Public biobanks and hospital laboratories store samples in screw-capped tubes, 96 to a rack. Opening and closing them by hand tires staff, mixes up caps and leaves some loose. They need a benchtop tube capper and decapper that works a row of twelve at a time, reads the codes under the tubes and on the rack's side, and hands the rack to a pipetting robot on its right, lengthways or crossways.

Tenders ask for each tube's closing torque to be set and recorded. Staff must be able to change to another cap type without tools, free a rack after a power cut, and use the touch display from the front or the left. Spilt samples must not reach live parts. The machine stands indoors, is wiped with disinfectant and must meet IEC 61010-1. It is a premium product: reliability counts before price.

The maker is an instrument firm with machining, sheet metal, printing and assembly. Its suppliers mould, cast, form, extrude, cut gears, wind springs, coat and make circuit boards.

| Need | Target or limit |
|---|---|
| Volume | 100 a year |
| Rack, and cap holder | ANSI/SLAS, 127.76 × 85.48 mm; 0.5 kg each |
| Tubes | 8 × 12, 9 mm apart |
| Caps | 6 mm drive socket, six ribs |
| Torque per cap | closing 0.10 N m, opening 0.15 N m |
| Cap tops above rack's base | 30 to 100 mm |
| Push on a hand under the tool | 150 N at most, power on or off |
| Hand-over, rack's centre | 280 mm or more beyond the base |
| Robot's deck | 80 mm high, starts 50 mm beyond the base |
| Rack's full travel | 4 s at most |
| Footprint on the bench | 700 × 450 mm at most |
| Over all, moving parts out | 1,300 × 550 × 550 mm at most |
| Mass | 30 kg at most |
| Mains | 230 V, 140 W at most |

# The design

**The rack travels, the head only lifts**

The rack must leave the machine anyway, so it does all the horizontal travel. A head that moves over a fixed rack would need a second long axis for the hand-over. The stage carries the rack and, beside it, a pocket for the cap holder. It runs 810 mm, from the code reader, under the head and out to the robot.

A base long enough for this would break the 700 mm footprint and run into the robot's deck. The base is therefore 600 × 374 mm, and a beam inside the rear housing overhangs it.

**A beam that must not twist**

The beam reaches 450 mm past the middle of its last post. With the stage fully out, about 3.5 kg hangs 295 mm past that post and 176 mm in front of the beam's middle: 34 N × 0.176 m = 6 N m of twist. A closed 24 × 84 mm aluminium extrusion with 5 mm walls has a torsion constant of 4 × (19 × 79)² × 5 / 196 = 230,000 mm⁴. It twists 0.3 mrad, or 0.05 mm at the rack. An open channel with the same wall would twist nearly fifty times as much.

One 15 mm profile rail with two blocks guides the stage. The head presses 156 mm in front of it, which would rack the blocks. A second rail in front would have to overhang too, under open tubes. Instead, an acetal roller in the base's front rim stands under the stage's front edge, below the head. It takes 156/255 of the push, 82 N of 134 N. An eccentric sets it 0.05 mm below the stage.

A 10 mm pitch screw would turn at 1,800 rpm for 300 mm/s. A toothed belt on a 20-tooth pulley moves 60 mm a turn, so a 42 mm stepper needs only 300 rpm.

**Turning the rack without hiding its tubes**

A centre bearing would cover the codes. The turntable is a ring with an 80 × 120 mm opening, running in three V-rollers. The outer tubes' centres are 63 × 99 mm apart, so every code shows. A camera in the base looks up by way of a 45 degree mirror and a window. A small mirror on the housing shows the rack's side code.

Opening twelve caps twists the rack with 12 × 0.15 = 1.8 N m. The 0.07 N m geared stepper drives the ring at 52.8:1, which gives 3.7 N m before losses. I count on 2.2 N m.

**Twelve drives in a 9 mm pitch**

One motor with twelve slipping clutches would be smaller, but it can't record each tube's torque. Each spindle gets its own 16 mm gearmotor, whose current shows the torque. Such motors don't fit 9 mm apart, so they stand in two staggered banks, 18 mm apart in each, and drive through 1:1 brass gears. The gears are 8.8 mm over their tips, which leaves 0.2 mm between neighbours. With mesh losses I rate a spindle at 0.13 N m, with 0.18 N m at its peak.

Each adapter sits on a sprung sleeve with 7 mm of travel, so that uneven caps are all pressed. Six flutes take the cap's ribs, and two slit tongues carry the cap. A bayonet with a lock ring lets a worn adapter be changed.

**A push that doesn't depend on grease**

A 10 × 2 mm lead screw holds the head without a brake. A ball screw doesn't lock itself, so only the motor's detent would hold the head when power fails. Limiting the push by motor current alone isn't enough, because a greased screw pushes harder than a dry one.

The nut therefore lifts the carriage by two shoulder screws but pushes it down through a spring. The rate is 3.1 N/mm; fitted 27 mm short it gives 84 N, and 103 N when the nut has sunk its full 6 mm. With an estimated 31.5 N of head weight, the tips press with 116 to 134 N. After 2 mm, at about 122 N, a sensor blocks the way down. If it were alone and failed, the nut could sink fully, and only the motor's current would limit the push. A second sensor of the same kind therefore stands 2 mm lower. It loses sight of the nut after 4 mm, at 116 + 4 × 3.1 = 128 N, and cuts all sixteen drives as the stop button does. At 40 mm/s the nut sinks about 0.6 mm more: 0.4 mm in the 10 ms that I allow the relay, and 0.2 mm while the screw runs out. Without power, the head can still be pushed up through the rest of the float, against 134 N at most.

A hexagon key through the column's cap winds the head up by hand. It also frees the head once the second sensor has cut the drives, which can't start again while the nut is sunk.

**A head that comes off by hand**

The head slides on a 19.9 mm square shaft until its plug mates. A round shaft would need a separate key against roll. A cam lever wedges the head onto the shaft's flared root, and a pull-out pin holds the lever. Nothing needs a tool.

**Materials and processes at 100 a year**

The head's plate and block, the lift's carriage and the stage are milled from 6061. Beam and column start as extrusions, so that only seats, openings and holes are machined. The sheet brackets and the extension's cover and floor are laser-cut and bent 5052. Spindles are turned 420 stainless steel with ground journals.

The covers are split by shape. The lower shell is an open, tapered tub, so vacuum forming suits it. The upper shell and both housings have lips, recesses and openings, and are moulded in flame-retardant ABS. The small column cap, head hoods and screen shell are printed in PA12 and save four tools.

**Spills, cables and power**

The upper shell is a tray under the deck, closed but for its screw holes, the sealed window and the roller's opening, which has a dam beside it. A gutter behind the slot drains through two 8 mm holes in the floor. A cable chain with a 20 mm bend radius feeds the stage; a loop in the column feeds the head.

Mains enters through a fused, switched inlet to a bought 24 V supply. Inlet, supply and port panel are earthed. The stop button, an opened left housing and the lift's second overload sensor each cut all sixteen drives, while the controllers keep their counts.

**Assembly and service**

Supply, motion board, column and beam posts go on the chassis first, then the beam, reader, deck posts, shells and deck. Stage and head are built aside. With the hood and the head's board off, each spindle motor lifts out by itself. With the column taken out, the lift motor comes off downward on its plate.

**Check against the brief**

- Volume: the large moulding tools are kept to three covers; whether these pay at 100 a year has to be priced.
- Tubes and 0.5 kg loads: met, at 9 mm pitch and within the 3.5 kg above.
- Racks and cap holder: missed at the limit. The nests are about 0.4 mm larger than the footprint, but ANSI/SLAS lets its sides grow by 0.5 mm; the nests must be widened.
- Caps and codes: grip on the ribs and reading of both codes to be tested.
- Torque: closing met by rating, 0.13 N m against 0.10. Opening takes 0.15 N m and leans on the 0.18 N m peak; its current, in motors and drivers, has to be worked out. Both, and the recorded values, are to be confirmed on caps.
- Cap height: met. A 100 mm rack passes 14 mm under the tips, and they come down to 15 mm above its base.
- Push on a hand: 134 N against 150, if the head weighs what I estimate and one of the two overload sensors works. The spring's tolerance and the rails' friction must still be added; impact to be tested.
- Hand-over: met, 312 mm beyond the base, with the rack lengthways or crossways. The housing ends 31 mm beyond it, and the extension clears the 80 mm deck by 15 mm.
- Full travel: met, 2.7 s at 300 mm/s plus short ramps.
- Footprint: met, 600 × 374 mm.
- Over all: met, 1,148 mm with the stage out to the left, 468 mm deep with screen and lever swung out, 492 mm high.
- Mass: about 26 kg estimated; to be weighed.
- Mains power: to be tested. Twelve spindle motors at rated current take 72 W and the screen 10 W. Opening takes more; the steppers and the supply's losses are still to be added.
- Tool-free change: met, by lever and pin. Display to front and left: met, it swivels by 90 degrees.
- Recovery after a power cut: open. The key raises the head, but the tongues, at 2 to 3 N a cap, may lift the tubes; a way to free them must be found.
- Spills and disinfectant: to be tested.
- IEC 61010-1: missed until the first weak spot below is gone; then to be tested.
- Cost: not costed.
- Reliability: not shown; gears, tongues and belt need a life test.

**Weak spots: the first must go before release, the third stays open, the others I accept**

- The tips are open and 6 mm across. The force is limited, but the pressure under one tip is not. An interlocked clear guard must keep fingers from under the row while the lift has power, and the model doesn't have it. A 100 mm rack needs ways in and out that a hand fits through too. How far the guard must reach to both sides, and how it opens for racks and for the head, has to be worked out.
- The lift's blocks stand 42 mm apart and the row is 228 mm in front of them, so 0.01 mm of play becomes 0.05 mm at the tips.
- A turning rack would hit the side-code mirror, so the control must turn it only under the head, with the lift up. This lock must be proven before release.
- The wall between one V-roller's pocket and the cap holder's pocket is 1.2 mm.

design.py (build123d, millimetres) builds the pieces and their assembly, and ends with product, the parts list, where each made piece names the folder of its shop programs. Its other words: bodies: what moves as one, the first standing still; joins: how the copies of a body hold; joints: a tree, each at 0 in the pose drawn; stops: copies that meet at the end of a range; couples: gears, screws, belts and cables; springs: their two ends; cables: drawn only; order: each copy with the way it comes from, and how far; show: about six seconds of the product at work; bends: pressed aside as the other moves; yearly: how many are made in a year; spec: the ratings, loads, sizes and flows of such a product; drives: what moves each axis; tools: tool points with their payload; unit: two parts of one bought reducer or screw; tolerances: datums, sizes and fits that matter, by piece. Part 1 of 6:

FILE: design.py
"""Benchtop tube capper and decapper: 12-channel head, turntable stage, code reader and extended rail.

X runs along the rail, Y to the rear, Z up, from the middle of the base on the bench. The stage, the column,
the head, the reader and the screen each have a datum of their own, and their sizes count from it.
"""
import math

from build123d import *


UP, DOWN, LEFT, RIGHT, FRONT, REAR = (0, 0, 1), (0, 0, -1), (-1, 0, 0), (1, 0, 0), (0, -1, 0), (0, 1, 0)

# ---------------------------------------------------------------- fasteners and fits
PITCH = {2: 0.4, 2.5: 0.45, 3: 0.5, 4: 0.7, 5: 0.8, 8: 1.25}
CLEAR = {2: 2.2, 2.5: 2.9, 3: 3.4, 4: 4.5, 5: 5.5}
CBORE = {3: 6, 4: 8, 5: 10}
CSINK = {3: 6.72, 4: 8.96, 5: 11.2}  # ISO 10642 heads
HEADS = {
    "ISO4762": {2: (3.8, 2, 1.5), 3: (5.5, 3, 2.5), 4: (7, 4, 3), 5: (8.5, 5, 4)},
    "ISO7380": {2.5: (4.7, 1.4, 1.5), 3: (5.7, 1.65, 2), 4: (7.6, 2.2, 2.5)},
    "ISO10642": {3: (6.72, 1.86, 2), 4: (8.96, 2.48, 2.5), 5: (11.2, 3.1, 3)},
    "TAPPING": {2.9: (5.5, 2.4, 2)},
}  # head diameter, head height, key
TAPPING_PILOT = 2.3
PRESS = 0.02  # holes for pins and shafts that are pressed in are reamed so much under
LEAD_IN = 0.3
SKIM = 0.5  # milled off an extrusion wherever a rail, a carriage or the stage bears on it
SHEET, SHEET_BEND = 2, 2  # brackets and the extension: thickness, inside radius
THICK_SHEET, CLINCH_HOLE = 3, 4.2  # sheet that is tapped M3; thinner sheet takes self-clinching nuts
SEAM, LAP, DRAFT, REAR_LEAN = 0.3, 3, 0.7, 1.35  # the covers' seams and the lean of their walls

# ---------------------------------------------------------------- base
BASE_X, BASE_Y = 300, 187  # half sizes at the seam
FOOT_H, TUB_TOP, RIM_BOTTOM, DECK_TOP = 10, 72, 72.6, 126
TUB_WALL, COVER_WALL, CORNER_R = 4, 3, 15  # walls
TUB_LEFT, TUB_LEFT_R, TUB_RIGHT, TUB_RIGHT_R, TUB_SIDE = -291, 32, 289, 18, 182.7  # at the floor
RIM_LEFT, RIM_RIGHT, RIM_FRONT = -289, 298, -184  # at the deck
FEET = [(x, y) for x in (-240, 240) for y in (-135, 135)]
VENT_AT, VENT_SLOTS, VENT_PITCH, VENT_L, VENT_W = (-108, 100), 8, 12, 50, 6  # air inlet in the floor
DRAINS, DRAIN_D = [(-249, 55), (266, 55)], 8  # what the gutter catches leaves here
CHASSIS_T, CHASSIS_LEFT, CHASSIS_RIGHT, CHASSIS_Y = 8, -255, 272, 166
CHASSIS_BOTTOM = FOOT_H + TUB_WALL
CHASSIS_TOP = CHASSIS_BOTTOM + CHASSIS_T
DECK_T = 3
DECK_UNDER = DECK_TOP - DECK_T
POST_D, POST_TOP = 12, DECK_UNDER - COVER_WALL
DECK_POSTS, PAD_POST = [(-245, -155), (-245, 33), (10, 33), (264, 33), (130, -134)], (264, -158)
DECK_LEFT, DECK_RIGHT, DECK_FRONT, DECK_REAR, LOBE_FRONT, LOBE_RIGHT = -285, 294, -145, 41, -180, -190
FLANGE_LEFT, FLANGE_BOTTOM = 150, 113  # the deck's turned-down front edge
TROUGH_LEFT, TROUGH_FLOOR, PAD_LEFT = -30, 112, 250
ROLLER_D, ROLLER_W, ROLLER_X, ROLLER_POST_Y, ROLLER_POST_T = 36, 9.8, -5, -164, 15
ROLLER_SCREWS = [(ROLLER_X + dx, ROLLER_POST_Y + ROLLER_POST_T / 2) for dx in (-9, 9)]
ROLLER_POST_TOP, ECCENTRIC_D, ECCENTRIC_L, ECCENTRIC_THROW, DAM_TOP = 126, 12, 10, 1.5, 122  # sets the roller up to the stage
CAPSTAN_D, CAPSTAN_HOLES, CAPSTAN_HOLE = 18, 10, (2.5, 3.5)  # with the stage's end on the roller, a pin turns the eccentric's head from above
LOCK_ANGLE, LOCK_R = 45, 12  # its set screw leans out from under the stage

# supply, boards and ports
SUPPLY_AT, SUPPLY_SIZE, SUPPLY_HOLES = (140, 55), (159, 97, 30), [(x, y) for x in (-58.5, 58.5) for y in (-38.5, 38.5)]
BOARD_T, STANDOFF = 1.6, 8
MOTION_AT, MOTION_SIZE = (140, -70), (160, 100)
MOTION_HOLES = [(x, y) for x in (-75, 75) for y in (-45, 45)]
MOTION_PLUGS = {"stage": (-53, 43), "lift": (-21, 43), "turntable": (11, 43), "head": (39, 43), "supply": (60, 42),
                "fan": (74, 28), "network": (74, 10), "screen": (74, -14), "button": (-74, 26), "status": (-74, 14),
                "rear lamp": (-74, -10), "front lamp": (-74, -22)}
PANEL_LEFT, PANEL_RIGHT, PANEL_Y, PANEL_TOP, PANEL_FOOT = 107, 243, 177, 140, 150
PANEL_SCREWS, EARTH_STUDS, PANEL_EARTH = [(160, 157), (200, 157)], [(130, 130), (180, 130)], (200, 52)
INLET_AT, INLET_CUT, INLET_SCREWS = (135, 106), (27.5, 47.5), (-20, 20)  # IEC 60320 C14 with switch and fuse
FAN_AT, FAN_HOLES = (184, 106), [(x, y) for x in (-16, 16) for y in (-16, 16)]
PORTS_AT, PORT_HOLE, PORT_SCREWS = [(223, 122), (223, 90)], 24, [(-9.5, 12), (9.5, -12)]  # D-size sockets

# ---------------------------------------------------------------- code reader: datum on the chassis, under the window
READER = (-198, -59, CHASSIS_TOP)
GLASS_X, GLASS_Y = 66, 75  # half sizes
READER_X, READER_Y, READER_WALL, OPTIC_Z = 68, 77, 3, 44
READER_H, GLASS_SEAT = POST_TOP - CHASSIS_TOP, 5
READER_EARS = [(x, y) for x in (-30, 30) for y in (-READER_Y - 7, READER_Y + 7)]
MIRROR_SIZE, LAMP_Z, LAMP_SCREWS = (100, 120, 3), 79, (-50, 50)
LAMP_LEFT, LAMP_RIGHT, LAMP_W, LAMP_PLUG = -56, 82, 20, (76, 0)
CAMERA_X, CAMERA_W, CAMERA_SCREWS, CAMERA_FOOT_Y = 225, 29, (-8, 8), 30

# ---------------------------------------------------------------- rear housing and extension
HOUSING_FRONT, HOUSING_TOP, HOUSING_RIGHT, HOUSING_EDGE_R = 45, 225, 331, 12
NOSE_TIP, NOSE_CROWN, NOSE_SLOPE, NOSE_R = -397, 5, 0.21, 38
TOWER_LEFT, TOWER_RIGHT, TOWER_TOP, TOWER_CROWN, TOWER_R, TOWER_BLEND = -13, 117, 442, 3, 14, 22
OPENING_LEFT, OPENING_RIGHT, OPENING_TOP = 8, 97, 412
SLOT_LEFT, SLOT_RIGHT, SLOT_BOTTOM, SLOT_TOP = -338, 640, 127, 144
LIP_LEFT, LIP_RIGHT = -286, 295
BAND_BOTTOM, BAND_TOP = 331, 354  # the screen's bracket; the cap's seam lies on it
STRIP_AT, STRIP_W, STRIP_END, STRIP_TO, LED_ANGLE = (-334, 112, 187), 6, -344, 168, 135
STRIP_SLOT = STRIP_W + 0.4  # takes the thickest acrylic sheet, and the paint
BUTTON_AT, BUTTON_D = (-320, 112, HOUSING_TOP), 19
EXT_LEFT, EXT_RIGHT, EXT_REAR, EXT_BOTTOM = 317, 708, 150, 98
EXT_FRONT, EXT_TOP = HOUSING_FRONT + COVER_WALL, HOUSING_TOP - COVER_WALL
EXT_JOINT_X, EXT_JOINT_Z, EXT_JOINT_Y, EXT_JOINT_SINK, EXT_SCREW = 323, 150, 100, 0.5, (694, 107)
EXT_FLOOR_X, EXT_REAR_X, EXT_REAR_Z, END_PLATE_T = (350, 510, 670), (360, 520, 680), 211, 8
SIDE_AT, SIDE_W, SIDE_H, SIDE_T = (-202.5, HOUSING_FRONT, 146.5), 71, 75.5, 3  # side code mirror: lower edge of its plate
SIDE_SCREWS, SIDE_BLOCK_SCREWS = [(x, 64.5) for x in (-29.5, 29.5)], [(x, 7.5) for x in (-22, 22)]
SIDE_REACH, SIDE_BLOCK_H, SIDE_NOSE, SIDE_SLOPE, SIDE_MIRROR = 44, 15.5, 1.5, 48, (50, 10, 1)
NOSE_SCREW, NOSE_SPACER, FLOOR_T, BAND_BOSS, BAND_BOSS_L = (-310, 106), 25, 2, (-4, 56), 12  # hold the left housing's floor and front wall
COVER_PLUG_AT, COVER_PLUG_L, COVER_PLUG_SCREWS = (162, 100), 12, (-11, 11)  # mates as the left housing slides home

# ---------------------------------------------------------------- stage axis
BEAM_LEFT, BEAM_RIGHT, BEAM_FRONT, BEAM_REAR, BEAM_BOTTOM, BEAM_TOP, BEAM_WALL = -363, 700, 94, 118, 100, 186, 5
BEAM_WEB, MOTOR_BAY, BEAM_SCREW_Z = 12, -316, (114, 131)
BEAM_POST_X, BEAM_POST_T, BEAM_POST_FRONT, BEAM_POST_TOP, BEAM_POST_SCREWS = (-230, 250), 12, 56, 140, (85, 150)
GUTTER_LEFT, GUTTER_RIGHT, GUTTER_FRONT_TOP, GUTTER_REAR_TOP, GUTTER_SCREW_Y = -284, 293, 119.5, 113, 66
RAILS = {15: dict(h=10, pitch=40, sink=4.5, top=16, gap=4, w=32, length=42.1, holes=(20, 25), deep=4),
         12: dict(h=8, pitch=25, sink=4.5, top=13, gap=3, w=27, length=34.7, holes=(15, 20), deep=3.5)}  # miniature profile rails
RAIL_X, RAIL_Z, RAIL_L, RAIL_HOLES, BLOCKS_X = 139, 174, 920, 23, (-251, -201)
BELT_PITCH, BELT_W, BELT_TEETH, PULLEY_TEETH, BELT_BACK, BELT_LAND, BELT_TOOTH = 3, 9, 694, 20, 0.8, 0.38, 1.15  # HTD 3M
BELT_R = PULLEY_TEETH * BELT_PITCH / (2 * math.pi)
BELT_SPAN = (BELT_TEETH - PULLEY_TEETH) * BELT_PITCH / 2
MOTOR_X, BELT_Y, BELT_Z, IDLER_SLOT = -341, 87.2, 146, 8
IDLER_X = MOTOR_X + BELT_SPAN
STAGE_RANGE = (-40, 770)
CLAMP_X, CLAMP_L, CLAMP_BOTTOM, CLAMP_SCREWS, CLAMP_SCREW_Z, BUFFER_Z = sum(BLOCKS_X) / 2, 40, 116, (-12, 12), 143, 121
CLAMP_GROOVE, CLAMP_GROOVE_RISE, CLAMP_PLATE_T, CLAMP_SET_SCREWS = 2, 0.25, 2, (-10, 10)
BUFFER_R = 9.75  # where the clamp meets the buffer's taper
BUFFERS_X = (CLAMP_X - CLAMP_L / 2 + STAGE_RANGE[0] - BUFFER_R, CLAMP_X + CLAMP_L / 2 + STAGE_RANGE[1] + BUFFER_R)
STAGE_HOME, HOME_SPACER = (-295, 96, BEAM_TOP), 6  # the steel tow plate passes 1 above the sensor
CHAIN_Y, CHAIN_W, CHAIN_H, CHAIN_WALL, CHAIN_PITCH, CHAIN_BOTTOM, CHAIN_TOP = 127, 16, 15, 2.5, 20, 146, 201
CHAIN_FIXED, CHAIN_BEND, CHAIN_MOVING, CHAIN_SCREWS = 174, 220, -246, (5, 13)
TRAY_LEFT, TRAY_RIGHT, TRAY_REAR, TRAY_SCREWS, TRAY_SCREW_Z = 160, 620, 141, (200, 400, 600), 134
GUIDE_RAIL_X, GUIDE_RAIL_Y, GUIDE_RAIL_Z, GUIDE_RAIL_T, GUIDE_RAIL_SCREWS = (-270, 190), (106, 137.5), (184, 198), 1.5, (-250, -40, 170)  # under and behind the chain's upper run
MOTOR_SIDE, MOTOR_L, MOTOR_HOLES, MOTOR_THREAD, MOTOR_SHAFT, NEMA_PILOT, ENCODER_L = 42.3, 48, 31, 4.5, 24, 22, 12  # NEMA 17
GEARED_SIDE, GEARED_L, GEARHEAD_L, GEARHEAD_PCD, GEARHEAD_THREAD, GEARHEAD_PILOT, GEARHEAD_SHAFT = 28, 32, 31, 22, 5, 16, (6, 20)  # NEMA 11 with a gearhead

# ---------------------------------------------------------------- stage: datum under the turntable's centre
STAGE = (-158, -70, 132)
STAGE_LEFT, STAGE_RIGHT, STAGE_Y, STAGE_T, STAGE_R = -242, 91, 112, 10, 8
NEST = (127.76 + 0.44, 85.48 + 0.42)  # ANSI/SLAS 1 footprint of rack and cap holder, with its play
POCKET_X, POCKET_DEPTH, POCKET_RELIEF, POCKET_LEAD, STAGE_RAMP = -152, 5, 7, 1.5, 1
ANGLE_LEFT, ANGLE_RIGHT, ANGLE_FRONT, ANGLE_T, ANGLE_BOTTOM = -135, -28, 85, 10, -4  # the bracket that carries it
HUB_RELIEF_D, HUB_RELIEF_DEPTH, OVERTRAVEL = 18, 6, 5  # the bracket passes the pulley's hub while the left buffer gives
ANGLE_REAR, ANGLE_TOP = BEAM_FRONT - RAILS[15]["top"] - STAGE[1], CHAIN_TOP - STAGE[2]
STAGE_SCREWS, STAGE_SCREW_SINK = [(-129, 97), (-69, 97)], 1
TABLE_R, TABLE_TOP, TABLE_OPENING, WINDOW_R, WINDOW_X = 79.2, 10.3, (80, 120), 77, 54
TURN_MODULE, TABLE_TEETH, IDLER_TEETH, PINION_TEETH, GEAR_BOTTOM, GEAR_TOP = 0.8, 204, 59, 20, -4, -0.5
IDLER_Y = TURN_MODULE * (TABLE_TEETH + IDLER_TEETH) / 2
PINION_Y = IDLER_Y + TURN_MODULE * (IDLER_TEETH + PINION_TEETH) / 2
TONGUE_W, STUD_D, STUD_SHANK, STUD_DEPTH = 32, 8, 6, 6
VEE_R, VEE_Z, VEE_ANGLES, VEE_D, VEE_W, VEE_DEPTH = 85.9, 3.5, (30, 150, 270), 13, 4, 1.2  # V-rollers
VEE_BORE, VEE_THROW, VEE_FLANGE, VEE_FLANGE_Z = 5, 0.4, 10, -0.2  # their eccentrics take up the play and set the mesh
VEE_SLIDE = 3.5  # they pass the ring's teeth so far out, then slide onto its ridge
HALL_ANGLE, HALL_R, HALL_WAY_X, MAGNET_Z = 45, 85, 24, 7.4
TABLE_RANGE, TABLE_STOP_ANGLE, TABLE_STOP_D, TABLE_STOP_WAY = (-90, 0), 255, 3, 86  # opening caps press the table onto its stop at 0
PAD_AT, PAD_D, PAD_T = (4.2, 4.2), 4, 0.25  # under each guide's corner: they lay the capping force on the stage
GUIDE_ARM, GUIDE_T, GUIDE_H, GUIDE_SCREW, GUIDE_DOWEL, GUIDE_LEAD = 20, 7, 11, 16, 11, 2
LEAF_AT, LEAF_W, LEAF_T, LEAF_BEND, LEAF_NOTCH, LEAF_SCREW = 7, 4, 0.3, 1.2, 2.8, 4.9  # 2 N each, low enough for the short ANSI/SLAS 3 flange

# ---------------------------------------------------------------- column: datum on the bench, under the lift screw
COLUMN = (52, 144, 0)
COLUMN_X, COLUMN_FRONT, COLUMN_FACE, COLUMN_REAR, COLUMN_FLANGE, COLUMN_TOP = 54, -3, 22, 32, 8, 410
COLUMN_FEET = [(x, y) for x in (-50, 50) for y in (3, 16)]
COLUMN_SEAT, COLUMN_LEDGE = (-36, 37), 2  # milled for both rails; its left edge lines the first one up
GROOVE_X, GROOVE_MOUTH, GROOVE_W, GROOVE_DEPTH = 14.5, 2.6, 3.6, 4.5  # the home sensor's 3 mm cable snaps in here, under the carriage's way
GROOVE_ENTRY, GROOVE_ENTRIES_Z = (20, 8), (38, 374)
COVER_SCREWS_X, COVER_SPACER, SPACER_SINK, COLUMN_COVER_Z, POST_COVER_Z, CAP_SCREW_Z = 41, 8, 2, 154, 120, 404
LINER_FRONT, LINER_BOTTOM, LINER_TOP, LINER_SCREWS, LINER_CLIP = -92, 232, 430, [(10, 260), (10, 380)], (-29, 300)
LIFT_RANGE = (-100, 2)
LIFT_RAIL_X, LIFT_RAIL_Z, LIFT_RAIL_L, LIFT_RAIL_HOLES, LIFT_BLOCKS_Z = 30, 295.5, 185, 7, (324, 366)
CARRIAGE_X, CARRIAGE_T, CARRIAGE_BOTTOM, CARRIAGE_TOP, RIB_X, RIB_FRONT = 44, 10, 307, 385, 16, -24
CARRIAGE_REAR = COLUMN_FACE - RAILS[12]["top"]
LUG_X, LUG_BOTTOM, LUG_TOP, LUG_REAR = 12, 327, 347, 20.5
LIFT_BUFFERS_Z = (LUG_BOTTOM + LIFT_RANGE[0] - BUFFER_R, LUG_TOP + LIFT_RANGE[1] + BUFFER_R)
LIFT_HOME = (1.5, COLUMN_FACE, 376)  # the upper left block's steel side passes 1 from the sensor's tip
DRIVE_X, DRIVE_BOTTOM, DRIVE_TOP, DRIVE_SCREW_X, DRIVE_SCREW_Z = 32, 104, 162, 26, (110, 152)
MOTOR_PLATE_T, MOTOR_PLATE_SCREWS, COUPLING_SCREWS = 4, [(-27, -1.5), (27, -1.5)], [(5.5, 4), (5.5, 20)]
RETAINER_T, RETAINER_SCREWS = 3, [(-16, 0), (16, 0)]
LIFT_LEAD, LIFT_SCREW_BOTTOM, LIFT_SCREW_TOP, COUPLING_Z, NUT_SCREWS = 2, 126, 400, 113, [(-11.5, 0), (11.5, 0)]
NUT_D, NUT_L, NUT_FLANGE, NUT_FLOAT = 15, 16, 4, 6  # the nut lifts the carriage by two shoulder screws, and pushes it down through a spring
OVERLOAD_WIRE, OVERLOAD_OD, OVERLOAD_COILS, OVERLOAD_FREE, OVERLOAD_FITTED = 1.8, 14.6, 14, 69, 42  # 84 to 103 N; with the head's weight, 116 to 134 N on the tips
OVERLOAD_SENSOR, CARRIAGE_CLIP = (-12, -14), (-RIB_X, -11, 365)  # the sensor sees the nut's flange until it has sunk by 2
CUTOFF_SENSOR, CUTOFF_ANGLE, CUTOFF_SINK = (25.2, 4), -35, 2  # a second one, 2 lower at the flange's round end, sees it until it has sunk by 4
BAND_SCREWS, BAND_DOWELS = [(3, -5.5), (18, 5.5)], [(3, 5.5), (18, -5.5)]  # the dowels take the screen's moment in the joint's plane

# ---------------------------------------------------------------- head: datum on its base plate, in the middle of the row
HEAD = (15, -70, 329)
CHANNELS, ROW_PITCH = 12, 9  # one row of a 96-tube rack
ROW = [(k - (CHANNELS - 1) / 2) * ROW_PITCH for k in range(CHANNELS)]
HEAD_MODULE, HEAD_TEETH, GEAR_L, GEAR_FACE, GEAR_HUB = 0.4, 20, 9, 4, 4.2
HUB_TOP, END_PLAY, GEAR_CLIP = 7.5, 0.15, (2.3, 6, 0.6)  # a spindle's gear slips onto a flat, under a DIN 6799 clip
BANK = HEAD_MODULE * HEAD_TEETH
EJECTOR_X, EJECTOR_LEAD, EJECTOR_RANGE, ROD_Y, ROD_D = -20, 4, (-12, 1), 61, 6
SHAFTS = [(0, y) for y in ROW] + [(EJECTOR_X, 0)]
GEARMOTORS = [(BANK if k % 2 == 0 else -BANK, y) for k, y in enumerate(ROW)] + [(EJECTOR_X - BANK, 0)]
GEARMOTOR_D, GEARMOTOR_L, GEARMOTOR_SCREW = 16, 50, 6.5
PLATE_T, BLOCK_DECK, BLOCK_TOP, BLOCK_LEFT, BLOCK_RIGHT, BLOCK_STEP, BLOCK_Y = 8, 16, 26, -40, 52, 17, 85
PLATE_SCREWS = [(x, s * y) for x, y in ((18.5, 40), (47.5, 68), (-22, 36)) for s in (-1, 1)]
PLATE_DOWELS, DOWEL_POSITION = [(-22, 22), (47.5, -20)], 0.02
SHAFT_X, SHAFT_W, SHAFT_PLAY, FORK_END, FORK_GAP, FORK_LEAD = 33, 20, 0.1, -105, 10, 1.5
SEAT_L, SEAT_ANGLE = 9, 10  # the cam wedges the head onto the shaft's flared root, which leaves it no play to roll in
ARM_BOTTOM, EAR_T, EAR_SCREW_Z, EAR_SINK, SHIM_T = -7, 12, (-16, 43), 2, 1  # a thicker or thinner shim sets the row over the tubes
EAR_REAR = COLUMN[1] + RIB_FRONT + EAR_SINK - HEAD[1]
LEVER_AT, LEVER_L, LEVER_T, LEVER_RANGE, CAM_R, CAM_THROW, PULL_PIN_D = (SHAFT_X, -99, 10), 68, 5.8, (0, 185), 7.6, 1, 5
CAM_FLAT, CAM_PAD_D, CAM_PAD_T, CAM_PAD_STEM = 8, 9, 4, 3.2  # the flat squeezes the pad by 1, with 115 N, and its edge must pass 0.5 more
PULL_HEAD, KEEPER_BORE, KEEPER_CORD, KEEPER_Z = 4, 3.5, 1, -SHAFT_W - 0.5  # the O-ring that keeps the pull pin in
BRIDGE_T, BRIDGE_SCREW_Z = 3, (-4, 23)
DSUB_Z, DSUB_SCREW, DSUB_GAP, DSUB_FOOT = 24, 12.5, 8.3, [(-5, -16), (5, -16)]  # DE-9 pair
DSUB_SHELL, DSUB_CUT = (10.7, 19.3), (11.4, 20.5)  # IEC 60807 size E: rear shell and cut-out
DSUB_HOOD_L, DSUB_SIDE_LEAD, DSUB_LEADS_APART = 28, 4.6, 4  # the socket's hood covers its cups and clamps all three cables
HEAD_BOARD_Z, HEAD_BOARD_Y = 76, 60
LONG_STANDOFFS, SHORT_STANDOFFS = [(-34, -27), (-34, 27)], [(47.5, -50), (47.5, 50)]
HEAD_PLUGS = {"link": (33, 54), "laser": (24, -55), "home": (-28, -50)}
COLLAR_Z, THRUST_WASHER, THRUST_BEARING, END_FLOAT = -10, (4.1, 8, 0.5), (4, 9, 4), 0.3  # these lay all thrust on the plate, and the 683s float
SLEEVE_TOP, SLEEVE_HEX, SLEEVE_HEX_BOTTOM, SLEEVE_D, SLEEVE_BORE, SLEEVE_SHOULDER = -27, 6.8, -36, 6.5, 4, -46
TIP_TRAVEL, SPINDLE_BOTTOM, SLIDE_PLAY, FLAT_PLAY = 7, -36.5, 0.06, 0.08  # the sleeve's hard coat takes 0.025 of each play
KEY_Z, KEY_T, KEY_H, KEY_L = -32.5, 2, 5, 6  # its flat faces drive the sleeve, with 9 MPa at the motor's peak
ADAPTER_TOP, ADAPTER_TIP, ADAPTER_D, ADAPTER_PLAY, ADAPTER_FLUTES, FLUTE_L = -52.5, -72, 6, 0.1, 6, 10
ADAPTER_BORE_L, ADAPTER_FLOAT, BAYONET_PIN_Z, BAYONET_WAY = 7.5, 0.1, -55.7, 2.2  # an adapter goes on with a push and a quarter turn
RING_D, RING_H, DOG_W, DOG_H, RING_FLATS = 7, 2, 2.1, 1.5, 3  # it comes off only while its lock ring is held up
BEAD_D, BEAD_Z, TONGUE_T, TONGUE_L, TONGUE_SLIT = 6.3, 1.8, 0.65, 11, 0.5  # two sprung tongues enter the cap with 4 N and carry it with 2 to 3 N
SPRING_WIRE, SPRING_OD, SPRING_COILS, SPRING_FREE = 0.6, 5.8, 10, 24.5  # 6 N at rest, 11.7 N at the end of the tip's travel
BAYONET_WIRE, BAYONET_OD, BAYONET_COILS, BAYONET_FREE = 0.4, 5.2, 3, 7  # 1.7 N on the lock ring
BAR_X, BAR_FRONT, BAR_REAR, BAR_BOTTOM, BAR_TOP, BAR_FLOOR, BOSS_TOP, ROD_SOCKET = 11, -120, 112, -61, -43, 3, -35, 10
BAR_WAIST, BAR_WAIST_Y, BAR_STEP, BAR_STEP_Y, BAR_TROUGH, ROD_COLLAR = -55, (-48, 54), 1, -88, 8.5, (9, 7)
FLAG_Y, FLAG_SCREW_Z, FLAG_TOP, FLAG_T = -54.6, (-47, -56), -11.5, 1.5
EJECTOR_NUT_SCREWS, CLIP_AT, SHIELD_AT = [(EJECTOR_X, -11), (EJECTOR_X, 11)], (-5.5, -99), (-6.5, -87)  # the laser cable's clip, and the screw for its shield
LASER_FRONT, LASER_REAR, LASER_BOTTOM, LASER_TOP, LASER_W = -134, -118, -97, -65, 12
LENSES_Z, REFLECTOR_W, REFLECTOR_T, REFLECTOR_Y = (-75.5, -80.5), 10, 0.5, 114  # the beam runs under the adapters, in the middle of the row
LASER_SCREWS, HANGER_SCREWS = [(-130.5, -71), (-130.5, -93.5)], [(-113, -55), (-104, -55)]
REFLECTOR_STRIP, REFLECTOR_SCREWS_Y, REFLECTOR_SCREW_Z = 12, (126, 136), 4  # it hangs on the head's shaft, and clears the stage by 4 at the lift's lower end
HOOD_PLAN = [(-67, -60), (-3, -93), (83, -93), (83, 90), (-3, 90), (-67, 50)]
HOOD_BOTTOM, HOOD_TOP, HOOD_R, HOOD_WALL, HOOD_SEAM, HOOD_BEVEL = -18, 99, 11, 3, 34, (18, 24)
HOOD_SCREWS = [(-35, 7), (35, 7)]
CHIN_LEFT, CHIN_RIGHT, CHIN_BOTTOM, CHIN_SEAM_Z, CHINS_Y = 14, 42, -38, -33.5, ((-92.5, -69), (69, 86))
LASER_WAY, LASER_NOTCH = (4, -78), (18, 16)

# ---------------------------------------------------------------- screen: each datum on the fixed face of a pivot
ARM_PIVOT, ARM_L, ARM_ANGLE, ARM_W = (-28, 57, 343), 180, 159.5, 16
LUG_R, LUG_T, TILT_EYE_R, ARM_CLIP = 12, 12, 14, (100, -ARM_W / 2, 2)
PIVOT_WASHER, PIVOT_SHOULDER, DISCS, DISC_H = 1.6, 10, 3, 0.8  # three discs in series give 600 N over 0.6 of travel
STOP_R, STOP_D, STOP_ANGLES = 8.5, 4, (0, 180)
ROOT_R, ROOT_D, ROOT_SEAT, ROOT_HEAD, ROOT_DISCS, ROOT_DISC_H, ROOT_STOP_R = 14, 10, 4, 3, 2, 0.95, 9.5  # the arm's root bears 16 N m; its discs give 750 N
ROOT_LOCK_ANGLE, ROOT_LOCK_Z = 240, -7.5  # the set screw that locks the root's screw
EYE_TOP = BAND_TOP - ARM_PIVOT[2]
TILT_Y, TILT_Z, TILT = -21, 54, 10
ARM_RANGE, SWIVEL_RANGE, TILT_RANGE = (0, 45), (-90, 0), (-14, 6)
SCREEN_W, SCREEN_H, SCREEN_R, SCREEN_EDGE, SCREEN_DEPTH, SCREEN_BACK, SCREEN_WALL = 222, 169, 16, 15, 26, (150, 110), 2.5
SCREEN_AHEAD, BEZEL_T, BEZEL_RIM, LCD_WINDOW, LCD_SIZE = 44, 2, 1.5, (162, 127), (190, 145, 8)
MOUNT_T, MOUNT_HOLES = 4, [(x, y) for x in (-29, 29) for y in (-24.5, 24.5)]
LCD_SCREWS = [(x, y) for x in (-37.5, 37.5) for y in (-37.5, 37.5)]  # VESA 75
SCREEN_CABLE, GROMMET_HOLE, GROMMET_T = (-52, -46), 8, 1.5


# ================================================================ features
def facing(point, out, along=None):
    """A place on a face whose normal is out."""
    return Location(Plane(origin=point, z_dir=out, x_dir=along or (REAR if out in (LEFT, RIGHT) else RIGHT)))


def plan(z):
    return Plane.XY.offset(z)


def front(y):
    return Plane.XZ.offset(-y)


def side(x):
    return Plane.YZ.offset(x)


def polar(r, angle):
    return r * math.cos(math.radians(angle)), r * math.sin(math.radians(angle))


def on(points, z, datum=(0, 0)):
    """Points of a plan, at a height."""
    return [(datum[0] + x, datum[1] + y, z) for x, y in points]


def spaced(middle, count, pitch):
    return [middle + (k - (count - 1) / 2) * pitch for k in range(count)]


def square(a, b=None):
    return [(x * a / 2, y * (b or a) / 2) for x in (-1, 1) for y in (-1, 1)]


def outline(plane, *corners):
    """A sketch through corners; a third number rounds a corner."""
    with BuildSketch(plane) as sketch:
        with BuildLine():
            Polyline(*[c[:2] for c in corners], close=True)
        make_face()
        for c in corners:
            if len(c) > 2 and c[2] > 0:
                fillet(sketch.vertices().sort_by_distance((c[0], c[1], 0))[0], c[2])
    return sketch.sketch


def oblong(plane, u0, u1, v0, v1, r=0):
    return outline(plane, (u0, v0, r), (u1, v0, r), (u1, v1, r), (u0, v1, r))


def angle_section(plane, u, v, reach, rise, t=SHEET, r=SHEET_BEND):
    """A bent angle with its heel at u, v; reach and rise are its legs, with their signs."""
    du, dv = math.copysign(t, reach), math.copysign(t, rise)
    return outline(plane, (u, v, r + t), (u + reach, v), (u + reach, v + dv), (u + du, v + dv, r), (u + du, v + rise), (u, v + rise))


def block(x0, x1, y0, y1, z0, z1, r=0, mode=Mode.ADD):
    extrude(oblong(plan(z0), x0, x1, y0, y1, r), z1 - z0, dir=UP, mode=mode)


def pocket(x0, x1, y0, y1, z0, z1, r=0):
    block(x0, x1, y0, y1, z0, z1, r, Mode.SUBTRACT)


def pegs(points, out, d, length, mode=Mode.ADD):
    with Locations(*[facing(p, out) for p in points]):
        Cylinder(d / 2, length, align=(Align.CENTER, Align.CENTER, Align.MIN), mode=mode)


def holes(points, out, d, depth, cbore=None, sink=0):
    """Holes into a face, with a counterbore (diameter, depth) or a 90 degree countersink (diameter)."""
    down = (Align.CENTER, Align.CENTER, Align.MAX)
    with Locations(*[facing(p, out) for p in points]):
        Cylinder(d / 2, depth, align=down, mode=Mode.SUBTRACT)
        if cbore:
            Cylinder(cbore[0] / 2, cbore[1], align=down, mode=Mode.SUBTRACT)
        if sink:
            Cone(d / 2, sink / 2, (sink - d) / 2, align=down, mode=Mode.SUBTRACT)


def tapped(points, out, m, depth):
    """Blind threads, with the tapping drill three pitches deeper."""
    holes(points, out, round(m - PITCH[m], 2), depth + 3 * PITCH[m], cbore=(m, depth))


def seats(points, out, d, depth):
    """Reamed or bored seats, with a lead-in."""
    holes(points, out, d, depth, sink=d + 2 * LEAD_IN)


def slots(plane, centres, length, width, depth, angle=0):
    with BuildSketch(plane) as sketch:
        with Locations(*centres):
            SlotOverall(length, width, rotation=angle)
    extrude(sketch.sketch, depth, both=True, mode=Mode.SUBTRACT)


def turned(*corners):
    """Revolves a profile of (radius, z) about Z."""
    revolve(outline(Plane.XZ, *corners), Axis.Z)


def hexagon(z, flats, height, mode=Mode.ADD):
    with BuildSketch(plan(z)) as sketch:
        RegularPolygon(flats / 2, 6, major_radius=False)
    extrude(sketch.sketch, height, mode=mode)


def gear_teeth(z, module, teeth, backlash):
    """A spur gear's outline, 20 degree involute, with a tooth on +x."""
    pitch = module * teeth / 2
    base, root, tip = pitch * math.cos(math.radians(20)), pitch - 1.25 * module, pitch + module
    start = max(base, root)

    def involute(r):
        a = math.acos(base / r)
        return math.tan(a) - a

    def half(r):
        return math.degrees((math.pi * module - 2 * backlash) / (4 * pitch) + involute(pitch) - involute(r))

    edges = []
    for k in range(teeth):
        a, step = 360 * k / teeth, 360 / teeth
        for s in (-1, 1):
            edges.append(Edge.make_three_point_arc(*[polar(r, a + s * half(r)) for r in (start, pitch, tip)]))
            if start > root:
                edges.append(Edge.make_line(polar(root, a + s * half(start)), polar(start, a + s * half(start))))
        edges.append(Edge.make_three_point_arc(*[polar(tip, a + s * half(tip)) for s in (-1, 0, 1)]))
        edges.append(Edge.make_line(polar(root, a + half(start)), polar(root, a + step - half(start))))
    return plan(z) * Face(Wire(edges))


def lean(length, angle=DRAFT):
    return length * math.tan(math.radians(angle))


def drafted(sketch, length, way, mode=Mode.ADD):
    """A boss or a recess of a moulding: it narrows along its way."""
    extrude(sketch, length, dir=way, taper=DRAFT, mode=mode)


def stop_holes(place, r):
    holes([(place * Pos(*polar(r, a))).position for a in STOP_ANGLES], tuple(place.z_axis.direction), STOP_D - PRESS, LUG_T)


def stop_arcs(place, r, swing):
    """The arcs in which two stop pins run."""
    width = STOP_D + 0.4
    spare = math.degrees((width - STOP_D) / 2 / r)
    with BuildSketch(Plane(place)) as arc:
        for pin in STOP_ANGLES:
            SlotArc(Edge.make_three_point_arc(*[polar(r, pin + a) for a in (spare - swing[1], -sum(swing) / 2, -spare - swing[0])]), width)
    extrude(arc.sketch, PIVOT_WASHER + 3, dir=place.z_axis.direction, mode=Mode.SUBTRACT)


def pivot_seat(place):
    """The fixed side of a friction pivot: the shoulder screw's thread and the holes of two stop pins."""
    holes([place.position], tuple(place.z_axis.direction), 5, LUG_T)
    stop_holes(place, STOP_R)


def pivot_eye(place, swing):
    """The moving side: the bore, a recess for the disc springs, and room for the stop pins."""
    out = tuple(place.z_axis.direction)
    holes([(place * Pos(0, 0, EYE_TOP)).position], out, 6, EYE_TOP, cbore=(13, EYE_TOP - PIVOT_SHOULDER + DISCS * DISC_H))
    if swing == TILT_RANGE:  # so short an arc is a round hole
        pegs([(place * Pos(*polar(STOP_R, a - sum(swing) / 2))).position for a in STOP_ANGLES], out, 7, PIVOT_WASHER + 3, Mode.SUBTRACT)
    else:
        stop_arcs(place, STOP_R, swing)


# ================================================================ base
def tub_form(inset):
    with BuildPart() as form:
        extrude(outline(front(0), (inset - BASE_X, TUB_TOP), (TUB_LEFT + inset, FOOT_H + inset, TUB_LEFT_R - inset),
                        (TUB_RIGHT - inset, FOOT_H + inset, TUB_RIGHT_R - inset), (BASE_X - inset, TUB_TOP)), BASE_X, both=True)
        extrude(outline(side(0), (inset - BASE_Y, TUB_TOP), (inset - TUB_SIDE, FOOT_H), (TUB_SIDE - inset, FOOT_H), (BASE_Y - inset, TUB_TOP)),
                2 * BASE_X, both=True, mode=Mode.INTERSECT)
        fillet([e for e in form.edges() if e.bounding_box().size.Y < 20 and e.center().Z < TUB_TOP - 1], CORNER_R - inset)
    return form.part


def make_lower_shell():
    with BuildPart() as shell:
        add(tub_form(0))
        add(tub_form(TUB_WALL), mode=Mode.SUBTRACT)
        holes(on(FEET, CHASSIS_BOTTOM), UP, CLEAR[4], TUB_WALL)
        holes(on(DRAINS, CHASSIS_BOTTOM), UP, DRAIN_D, TUB_WALL)
        slots(plan(FOOT_H), [(x, VENT_AT[1]) for x in spaced(VENT_AT[0], VENT_SLOTS, VENT_PITCH)], VENT_L, VENT_W, 2 * TUB_WALL, 90)
    return shell.part


def rim_form(inset, top, rear):
    with BuildPart() as form:
        extrude(outline(front(0), (inset - BASE_X, RIM_BOTTOM), (BASE_X - inset, RIM_BOTTOM), (RIM_RIGHT - inset, top), (RIM_LEFT + inset, top)), BASE_X, both=True)
        extrude(outline(side(0), (inset - BASE_Y, RIM_BOTTOM), (rear, RIM_BOTTOM), (rear - lean(top - RIM_BOTTOM), top), (RIM_FRONT + inset, top)), 2 * BASE_X, both=True, mode=Mode.INTERSECT)
        fillet([e for e in form.edges() if e.center().Y < DECK_FRONT and e.bounding_box().size.Z > 1], CORNER_R - inset)
    return form.part


def deck_plan(z, grow=0):
    return outline(plan(z), (DECK_LEFT - grow, DECK_REAR + grow, 3), (DECK_LEFT - grow, LOBE_FRONT - grow, 10), (LOBE_RIGHT + grow, LOBE_FRONT - grow, 6),
                   (LOBE_RIGHT + grow, DECK_FRONT - grow, 6), (DECK_RIGHT + grow, DECK_FRONT - grow), (DECK_RIGHT + grow, DECK_REAR + grow, 3))


RIM_TOP, TROUGH_RIGHT, TROUGH_REAR, FLANGE_REAR = DECK_TOP + 1, DECK_RIGHT + 0.7, DECK_FRONT, DECK_FRONT + DECK_T + 3.5


def trough_plan(z, grow=0):
    """The trough along the front; at its right it takes the deck's flange too."""
    left, step, right, ahead = TROUGH_LEFT - grow, FLANGE_LEFT - 4 - grow, TROUGH_RIGHT + 3 * grow, LOBE_FRONT - 2 * grow
    return outline(plan(z), (left, ahead, 3), (right, ahead, 10), (right, FLANGE_REAR + grow), (step, FLANGE_REAR + grow), (step, TROUGH_REAR + grow), (left, TROUGH_REAR + grow))


def pad_plan(z, inset=0):
    return oblong(plan(z), PAD_LEFT + inset, TROUGH_RIGHT + 0.3, PAD_POST[1] - 11 + inset, TROUGH_REAR - 1 - inset, 2)


def upper_hollow():
    wall, floor = COVER_WALL, TROUGH_FLOOR - COVER_WALL
    with BuildPart() as hollow:
        add(rim_form(wall, RIM_TOP, EXT_FRONT + 1))
        split(bisect_by=plan(POST_TOP), keep=Keep.BOTTOM)
        drafted(oblong(plan(POST_TOP), LOBE_RIGHT + 4, TROUGH_LEFT - wall, LOBE_FRONT, TROUGH_REAR - wall, 3), RIM_TOP - DECK_UNDER, UP)
        drafted(trough_plan(POST_TOP, wall), POST_TOP - floor, DOWN, Mode.SUBTRACT)
        drafted(pad_plan(floor, wall), POST_TOP - floor, UP)
    return hollow.part


def make_upper_shell():
    rear, wall = HOUSING_FRONT - SEAM, COVER_WALL
    with BuildPart() as shell:
        add(rim_form(0, RIM_TOP, rear))
        fillet([e for e in shell.edges().group_by(Axis.Z)[-1] if e.center().Y < DECK_REAR], 1.5)
        drafted(oblong(plan(POST_TOP), LIP_LEFT + SEAM, LIP_RIGHT - SEAM, DECK_REAR, EXT_FRONT - 1.5), SLOT_BOTTOM - POST_TOP, UP)  # the slot's lower lip
        drafted(deck_plan(RIM_TOP, 0.5), RIM_TOP - DECK_UNDER, DOWN, Mode.SUBTRACT)
        drafted(trough_plan(RIM_TOP), RIM_TOP - TROUGH_FLOOR, DOWN, Mode.SUBTRACT)
        drafted(pad_plan(TROUGH_FLOOR), DECK_UNDER - TROUGH_FLOOR, UP)
        add(upper_hollow(), mode=Mode.SUBTRACT)
        # it is a closed tray under the deck, but for the glass, which is sealed on, and the roller, which stands behind a dam
        drafted(oblong(plan(TROUGH_FLOOR), ROLLER_X + 21, ROLLER_X + 23.5, LOBE_FRONT - 1, TROUGH_REAR + 1), DAM_TOP - TROUGH_FLOOR, UP)
        pocket(ROLLER_X - 20, ROLLER_X + 20, LOBE_FRONT + 1, ROLLER_POST_Y + ROLLER_POST_T + 1, TROUGH_FLOOR - wall, TROUGH_FLOOR, 2)
        x, y = GLASS_X - GLASS_SEAT, GLASS_Y - GLASS_SEAT
        pocket(READER[0] - x, READER[0] + x, READER[1] - y, READER[1] + y, POST_TOP, DECK_TOP, 3)
        holes(on(DECK_POSTS + [PAD_POST], DECK_UNDER), UP, 3.8, wall)
    return shell.part


def make_deck():
    bend = 2 * DECK_T
    with BuildPart() as deck:
        extrude(deck_plan(DECK_UNDER), DECK_T, dir=UP)
        pocket(FLANGE_LEFT - DECK_T, DECK_RIGHT, DECK_FRONT, DECK_FRONT + bend + 2, DECK_UNDER, DECK_TOP)  # bend relief
        extrude(angle_section(side(FLANGE_LEFT), DECK_FRONT, DECK_TOP, bend + 2, FLANGE_BOTTOM - DECK_TOP, DECK_T, DECK_T), DECK_RIGHT - FLANGE_LEFT, dir=RIGHT)
        pocket(READER[0] - GLASS_X - 0.3, READER[0] + GLASS_X + 0.3, READER[1] - GLASS_Y - 0.3, READER[1] + GLASS_Y + 0.3, DECK_UNDER, DECK_TOP, 3)
        holes(on(DECK_POSTS, DECK_TOP), UP, CLEAR[3], DECK_T, sink=CSINK[3])
    return deck.part


CAMERA_FEET = [(READER[0] + CAMERA_X + x, READER[1] + CAMERA_FOOT_Y) for x in CAMERA_SCREWS]
CHASSIS_SUNK = {
    "ISO10642 M3x16": on(DECK_POSTS + [PAD_POST], CHASSIS_BOTTOM),
    "ISO10642 M3x10": on(SUPPLY_HOLES, CHASSIS_BOTTOM, SUPPLY_AT),  # its data sheet lets a screw in by 2 at most
    "ISO10642 M4x20": on(ROLLER_SCREWS, CHASSIS_BOTTOM) + on(COLUMN_FEET, CHASSIS_BOTTOM, COLUMN),
    "ISO10642 M5x20": [(x, y, CHASSIS_BOTTOM) for x in BEAM_POST_X for y in BEAM_POST_SCREWS],
}


def make_chassis():
    vent_x, vent_y = VENT_SLOTS * VENT_PITCH / 2 + 2, VENT_L / 2 + 5
    with BuildPart() as chassis:
        block(CHASSIS_LEFT, CHASSIS_RIGHT, -CHASSIS_Y, CHASSIS_Y, CHASSIS_BOTTOM, CHASSIS_TOP, 5)
        pocket(VENT_AT[0] - vent_x, VENT_AT[0] + vent_x, VENT_AT[1] - vent_y, VENT_AT[1] + vent_y, CHASSIS_BOTTOM, CHASSIS_TOP, 8)
        slots(plan(CHASSIS_TOP), [(edge, y) for edge, (_, y) in zip((CHASSIS_LEFT, CHASSIS_RIGHT), DRAINS)], 26, DRAIN_D + 6, CHASSIS_T)
        for screw, points in CHASSIS_SUNK.items():
            m = screw_size(screw)[0]
            holes(points, DOWN, CLEAR[m], CHASSIS_T, sink=CSINK[m])
        holes(on(FEET + PANEL_SCREWS + CAMERA_FEET + EARTH_STUDS, CHASSIS_TOP) + on(READER_EARS, CHASSIS_TOP, READER), UP, 4, CHASSIS_T)
        holes(on(MOTION_HOLES, CHASSIS_TOP, MOTION_AT), UP, 3, CHASSIS_T)
    return chassis.part


def make_deck_post():
    r, h = POST_D / 2, POST_TOP - CHASSIS_TOP
    with BuildPart() as post:
        turned((0, 0), (r - 0.5, 0), (r, 0.5), (r, h - 0.5), (r - 0.5, h), (0, h))
        tapped([(0, 0, 0)], DOWN, 3, 9)
        tapped([(0, 0, h)], UP, 3, 9)
    return post.part


ROLLER_Z, LOCK_WAY = STAGE[2] - 0.05 - ROLLER_D / 2, (polar(1, LOCK_ANGLE)[0], 0, polar(1, LOCK_ANGLE)[1])


def make_roller_post():
    h, top, corner = ROLLER_Z - CHASSIS_TOP, ROLLER_POST_TOP - CHASSIS_TOP, ECCENTRIC_THROW + LOCK_R / LOCK_WAY[0]
    with BuildPart() as post:
        extrude(outline(front(0), (-15, 0), (15, 0), (15, h + corner - 15), (corner - top + h, top), (-15, top, 6)), ROLLER_POST_T, dir=REAR)
        pocket(-15, 15, ECCENTRIC_L, ROLLER_POST_T, h - CAPSTAN_D / 2 - 3, top)
        seats([(ECCENTRIC_THROW, ECCENTRIC_L, h)], REAR, ECCENTRIC_D, ECCENTRIC_L)
        holes(lifted([(ECCENTRIC_THROW, ECCENTRIC_L / 2, h)], LOCK_WAY, LOCK_R), LOCK_WAY, 4, LOCK_R)  # the set screw locks the eccentric
        tapped(on(ROLLER_SCREWS, 0, (-ROLLER_X, -ROLLER_POST_Y)), DOWN, 4, 13)
    return post.part


ECCENTRIC_R = (ECCENTRIC_D - 0.04) / 2


def make_roller_eccentric():
    r, head, length, (d, depth) = ECCENTRIC_R, CAPSTAN_D / 2, ROLLER_POST_T, CAPSTAN_HOLE
    with BuildPart() as eccentric:
        turned((0, 0), (r - LEAD_IN, 0), (r, -LEAD_IN), (r, -ECCENTRIC_L), (head, -ECCENTRIC_L), (head, -length), (0, -length))
        holes([(-ECCENTRIC_THROW, 0, 0)], UP, 5, length)
        with Locations((0, 0, -(ECCENTRIC_L + length) / 2)), PolarLocations(head, CAPSTAN_HOLES, 90):
            Cylinder(d / 2, 2 * depth, rotation=(0, 90, 0), mode=Mode.SUBTRACT)
    return eccentric.part


def make_support_roller():
    r = ROLLER_D / 2
    with BuildPart() as roller:
        turned((3.05, 0), (r - 1, 0), (r, 1), (r, ROLLER_W - 1), (r - 1, ROLLER_W), (3.05, ROLLER_W))
    return roller.part

def make_port_panel():
    def face(centre, points=((0, 0),)):
        return [(centre[0] + x, PANEL_Y, centre[1] + z) for x, z in points]

    t = THICK_SHEET
    with BuildPart() as panel:
        extrude(angle_section(side(PANEL_LEFT), PANEL_Y, CHASSIS_TOP, PANEL_FOOT - PANEL_Y, PANEL_TOP - CHASSIS_TOP, t, t), PANEL_RIGHT - PANEL_LEFT, dir=RIGHT)
        holes(on(PANEL_SCREWS, CHASSIS_TOP + t), UP, CLEAR[4], t)
        holes(face(PANEL_EARTH), REAR, CLEAR[4], t)
        (x, z), (w, h) = INLET_AT, INLET_CUT
        extrude(oblong(front(PANEL_Y), x - w / 2, x + w / 2, z - h / 2, z + h / 2, 1), t, dir=FRONT, mode=Mode.SUBTRACT)
        holes(face(INLET_AT, [(x, 0) for x in INLET_SCREWS]) + face(FAN_AT, FAN_HOLES), REAR, 3, t)
        for dz in spaced(0, 5, 7):  # the fan's grille
            slots(front(PANEL_Y), [(FAN_AT[0], FAN_AT[1] + dz)], 22 if abs(dz) > 12 else 34, 4, t)
        for port in PORTS_AT:
            holes(face(port), REAR, PORT_HOLE, t)
            holes(face(port, [(u, -v) for u, v in PORT_SCREWS]), REAR, 3, t)
    return panel.part


def make_motion_board():
    with BuildPart() as board:
        block(-MOTION_SIZE[0] / 2, MOTION_SIZE[0] / 2, -MOTION_SIZE[1] / 2, MOTION_SIZE[1] / 2, 0, BOARD_T, 3)
        holes(on(MOTION_HOLES, BOARD_T), UP, 3.2, BOARD_T)
    return board.part


# ================================================================ code reader
MIRROR_PLACE = Pos(0, 0, OPTIC_Z) * Rot(0, 45, 0)


def make_reader_box():
    x, y, w, (length, _, t) = READER_X, READER_Y, READER_WALL, MIRROR_SIZE
    with BuildPart() as box:
        block(-x, x, -y, y, 0, READER_H, 2)
        pocket(w - x, x - w, w - y, y - w, 0, READER_H - w)
        pocket(GLASS_SEAT - GLASS_X, GLASS_X - GLASS_SEAT, GLASS_SEAT - GLASS_Y, GLASS_Y - GLASS_SEAT, 0, READER_H, 3)
        pocket(0, x, -45, 45, 6, 2 * OPTIC_Z - 6)  # the camera looks in here
        # the mirror's shelf, with a ledge at its foot
        shelf = Plane(MIRROR_PLACE * Rot(90, 0, 0))
        extrude(outline(shelf, (-length / 2, -t), (-length / 2, -t - w), (length / 2 + w, -t - w), (length / 2 + w, -1), (length / 2, -1), (length / 2, -t)), y - 1, both=True)
        for s, out in ((-1, FRONT), (1, REAR)):
            lamp_screws = [(u, s * y, LAMP_Z) for u in LAMP_SCREWS]
            pegs(lamp_screws, (0, -s, 0), 7, 10)
            holes(lamp_screws, out, TAPPING_PILOT, 10)
            extrude(oblong(front(s * y), -44, 44, LAMP_Z - 7, LAMP_Z + 7, 2), w, both=True, mode=Mode.SUBTRACT)
        for u, v in READER_EARS:
            block(u - 7, u + 7, v - 8, v + 8, 0, 4, 2)
        holes(on(READER_EARS, 4), UP, 4.8, 4)
    return box.part


def make_lamp_board():
    with BuildPart() as board:
        block(LAMP_LEFT, LAMP_RIGHT, -LAMP_W / 2, LAMP_W / 2, 0, BOARD_T, 2)
        holes([(x, 0, BOARD_T) for x in LAMP_SCREWS], UP, 3.2, BOARD_T)
    return board.part


def make_camera_bracket():
    heel = CAMERA_W / 2
    with BuildPart() as bracket:
        extrude(angle_section(side(-15), heel, 0, CAMERA_FOOT_Y + 8 - heel, OPTIC_Z + 10), 30, dir=RIGHT)
        holes([(x, CAMERA_FOOT_Y, SHEET) for x in CAMERA_SCREWS], UP, CLEAR[4], SHEET)
        holes([(x, heel, OPTIC_Z) for x in CAMERA_SCREWS], FRONT, CLEAR[3], SHEET)
    return bracket.part


def make_side_plate():
    with BuildPart() as plate:
        extrude(oblong(front(0), -SIDE_W / 2, SIDE_W / 2, 0, SIDE_H, 1), SIDE_T, dir=FRONT)
        holes([(x, 0, z) for x, z in SIDE_SCREWS], REAR, CLEAR[3], SIDE_T)
        holes([(x, 0, z) for x, z in SIDE_BLOCK_SCREWS], REAR, CLEAR[3], SIDE_T, sink=CSINK[3])
    return plate.part


SIDE_BEVEL = SIDE_BLOCK_H - SIDE_NOSE
SIDE_SECTION = [(-SIDE_T, 0), (-SIDE_T, SIDE_BLOCK_H), (-SIDE_REACH, SIDE_BLOCK_H), (-SIDE_REACH, SIDE_BEVEL), (round(lean(SIDE_BEVEL, 90 - SIDE_SLOPE), 1) - SIDE_REACH, 0)]


def make_side_block():
    with BuildPart() as holder:
        extrude(outline(side(0), *SIDE_SECTION), SIDE_W / 2, both=True)
        tapped([(x, -SIDE_T, z) for x, z in SIDE_BLOCK_SCREWS], REAR, 3, 8)
    return holder.part


# ================================================================ rear housing
def rear_wall(z, inset=0):
    return BASE_Y - inset - lean(z - RIM_BOTTOM, REAR_LEAN)


LEFT_COVER_SCREWS = [(BEAM_POST_X[0], POST_COVER_Z), (COLUMN[0] - COVER_SCREWS_X, COLUMN_COVER_Z)]
RIGHT_COVER_SCREWS = [(BEAM_POST_X[1], POST_COVER_Z), (COLUMN[0] + COVER_SCREWS_X, COLUMN_COVER_Z)]
CAP_SCREWS = [(COLUMN[0] + s * COVER_SCREWS_X, CAP_SCREW_Z) for s in (-1, 1)]
POST_REAR = rear_wall(POST_COVER_Z + 3, COVER_WALL) - COVER_SPACER
SIDE_PLATE_SCREWS = [(SIDE_AT[0] + x, HOUSING_FRONT, SIDE_AT[2] + z) for x, z in SIDE_SCREWS]
LED_OUT = (polar(1, LED_ANGLE)[0], 0, polar(1, LED_ANGLE)[1])
LED_IN, LED_AT = tuple(-d for d in LED_OUT), tuple(c + (NOSE_R - 13.2) * d for c, d in zip(STRIP_AT, LED_OUT))
BAND_NOTCH_Y, BAND_CABLE_Z = 82, 326


def housing_form(inset):
    """Nose, rail housing and tower as one solid; the ends of nose and tower are crowned."""
    y0, y1 = HOUSING_FRONT + inset, BASE_Y - inset
    middle, shoulder, top = (y0 + y1) / 2, HOUSING_TOP - inset, TOWER_TOP - inset

    def section(z, left, left_crown, right, right_crown):
        with BuildSketch(plan(z)) as sketch:
            with BuildLine():
                ThreePointArc((left, y0), (left - left_crown, middle), (left, y1))
                Line((left, y1), (right, y1))
                if right_crown:
                    ThreePointArc((right, y1), (right + right_crown, middle), (right, y0))
                else:
                    Line((right, y1), (right, y0))
                Line((right, y0), (left, y0))
            make_face()
        return sketch.sketch.face()

    with BuildPart() as form:
        loft([section(z, NOSE_TIP + NOSE_CROWN + inset + NOSE_SLOPE * (z - RIM_BOTTOM), NOSE_CROWN, HOUSING_RIGHT - inset - lean(z - RIM_BOTTOM), 0) for z in (RIM_BOTTOM, shoulder)], ruled=True)
        loft([section(z, TOWER_LEFT + inset + lean(z - BAND_TOP), TOWER_CROWN, TOWER_RIGHT - inset - lean(z - BAND_TOP), TOWER_CROWN) for z in (BEAM_TOP, top)], ruled=True)
        split(bisect_by=Plane(origin=(0, y1, RIM_BOTTOM), z_dir=(0, *polar(1, REAR_LEAN))), keep=Keep.BOTTOM)

        def across(z, x0, x1):
            return [e for e in form.edges() if e.bounding_box().size.Y > 100 and abs(e.center().Z - z) < 1 and x0 < e.center().X < x1]

        fillet(across(shoulder, NOSE_TIP, -BASE_X), NOSE_R - inset)
        fillet(across(shoulder, TOWER_LEFT - 10, TOWER_RIGHT + 10), TOWER_BLEND + inset)
        fillet(across(top, TOWER_LEFT - 10, TOWER_RIGHT + 10), TOWER_R - inset)
        fillet([e for e in form.edges() if e.bounding_box().size.Y < 10 and e.center().Z > RIM_BOTTOM + 1 and e.center().X < BASE_X], HOUSING_EDGE_R - inset)
    return form.part


def front_openings():
    """The tower's opening, the slot, the gap for the upper shell and the screws' holes."""
    with BuildPart() as openings:
        extrude(outline(front(EXT_FRONT), (LIP_LEFT, 0), (LIP_RIGHT, 0), (LIP_RIGHT, SLOT_BOTTOM), (EXT_RIGHT, SLOT_BOTTOM), (EXT_RIGHT, SLOT_TOP), (OPENING_RIGHT, SLOT_TOP),
                        (OPENING_RIGHT, OPENING_TOP), (OPENING_LEFT, OPENING_TOP), (OPENING_LEFT, SLOT_TOP), (SLOT_LEFT, SLOT_TOP), (SLOT_LEFT, SLOT_BOTTOM), (LIP_LEFT, SLOT_BOTTOM)), 50, dir=FRONT)
        pegs([(x, EXT_FRONT, z) for x, _, z in SIDE_PLATE_SCREWS] + [(EXT_JOINT_X, EXT_FRONT, EXT_JOINT_Z)], FRONT, 3.8, 50)
        pegs([(EXT_JOINT_X, HOUSING_FRONT + EXT_JOINT_SINK, EXT_JOINT_Z)], FRONT, 6.5, 50)
    return openings.part


def rear_openings():
    """The window of the ports and the screws' holes."""
    with BuildPart() as openings:
        extrude(oblong(front(rear_wall(PANEL_TOP, COVER_WALL)), PANEL_LEFT + 1, PANEL_RIGHT - 4, 0, PANEL_TOP - 1, 4), 50, dir=REAR)
        pegs([(x, rear_wall(z + 5, COVER_WALL), z) for x, z in LEFT_COVER_SCREWS + RIGHT_COVER_SCREWS + CAP_SCREWS], REAR, 4.8, 50)
    return openings.part


def end_opening():
    with BuildPart() as opening:
        extrude(outline(side(EXT_LEFT - 1), (EXT_FRONT, EXT_BOTTOM - SEAM), (EXT_REAR + SEAM, EXT_BOTTOM - SEAM, 3), (EXT_REAR + SEAM, EXT_TOP, 3), (EXT_FRONT, EXT_TOP, 3)), 50, dir=RIGHT)
    return opening.part


def housing_shell(cap):
    """The cover below or above the tower's seam, which is half-lapped."""
    with BuildPart() as lap:
        add(housing_form((COVER_WALL + (-SEAM if cap else SEAM)) / 2))
        block(TOWER_LEFT - 10, TOWER_RIGHT + 10, 0, BASE_Y, BAND_TOP, BAND_TOP + LAP - SEAM * (not cap), mode=Mode.INTERSECT)
    with BuildPart() as shell:
        add(housing_form(0))
        split(bisect_by=plan(BAND_TOP + SEAM * cap), keep=Keep.TOP if cap else Keep.BOTTOM)
        add(lap.part, mode=Mode.SUBTRACT if cap else Mode.ADD)
        add([housing_form(COVER_WALL), front_openings(), rear_openings()], mode=Mode.SUBTRACT)
    return shell.part
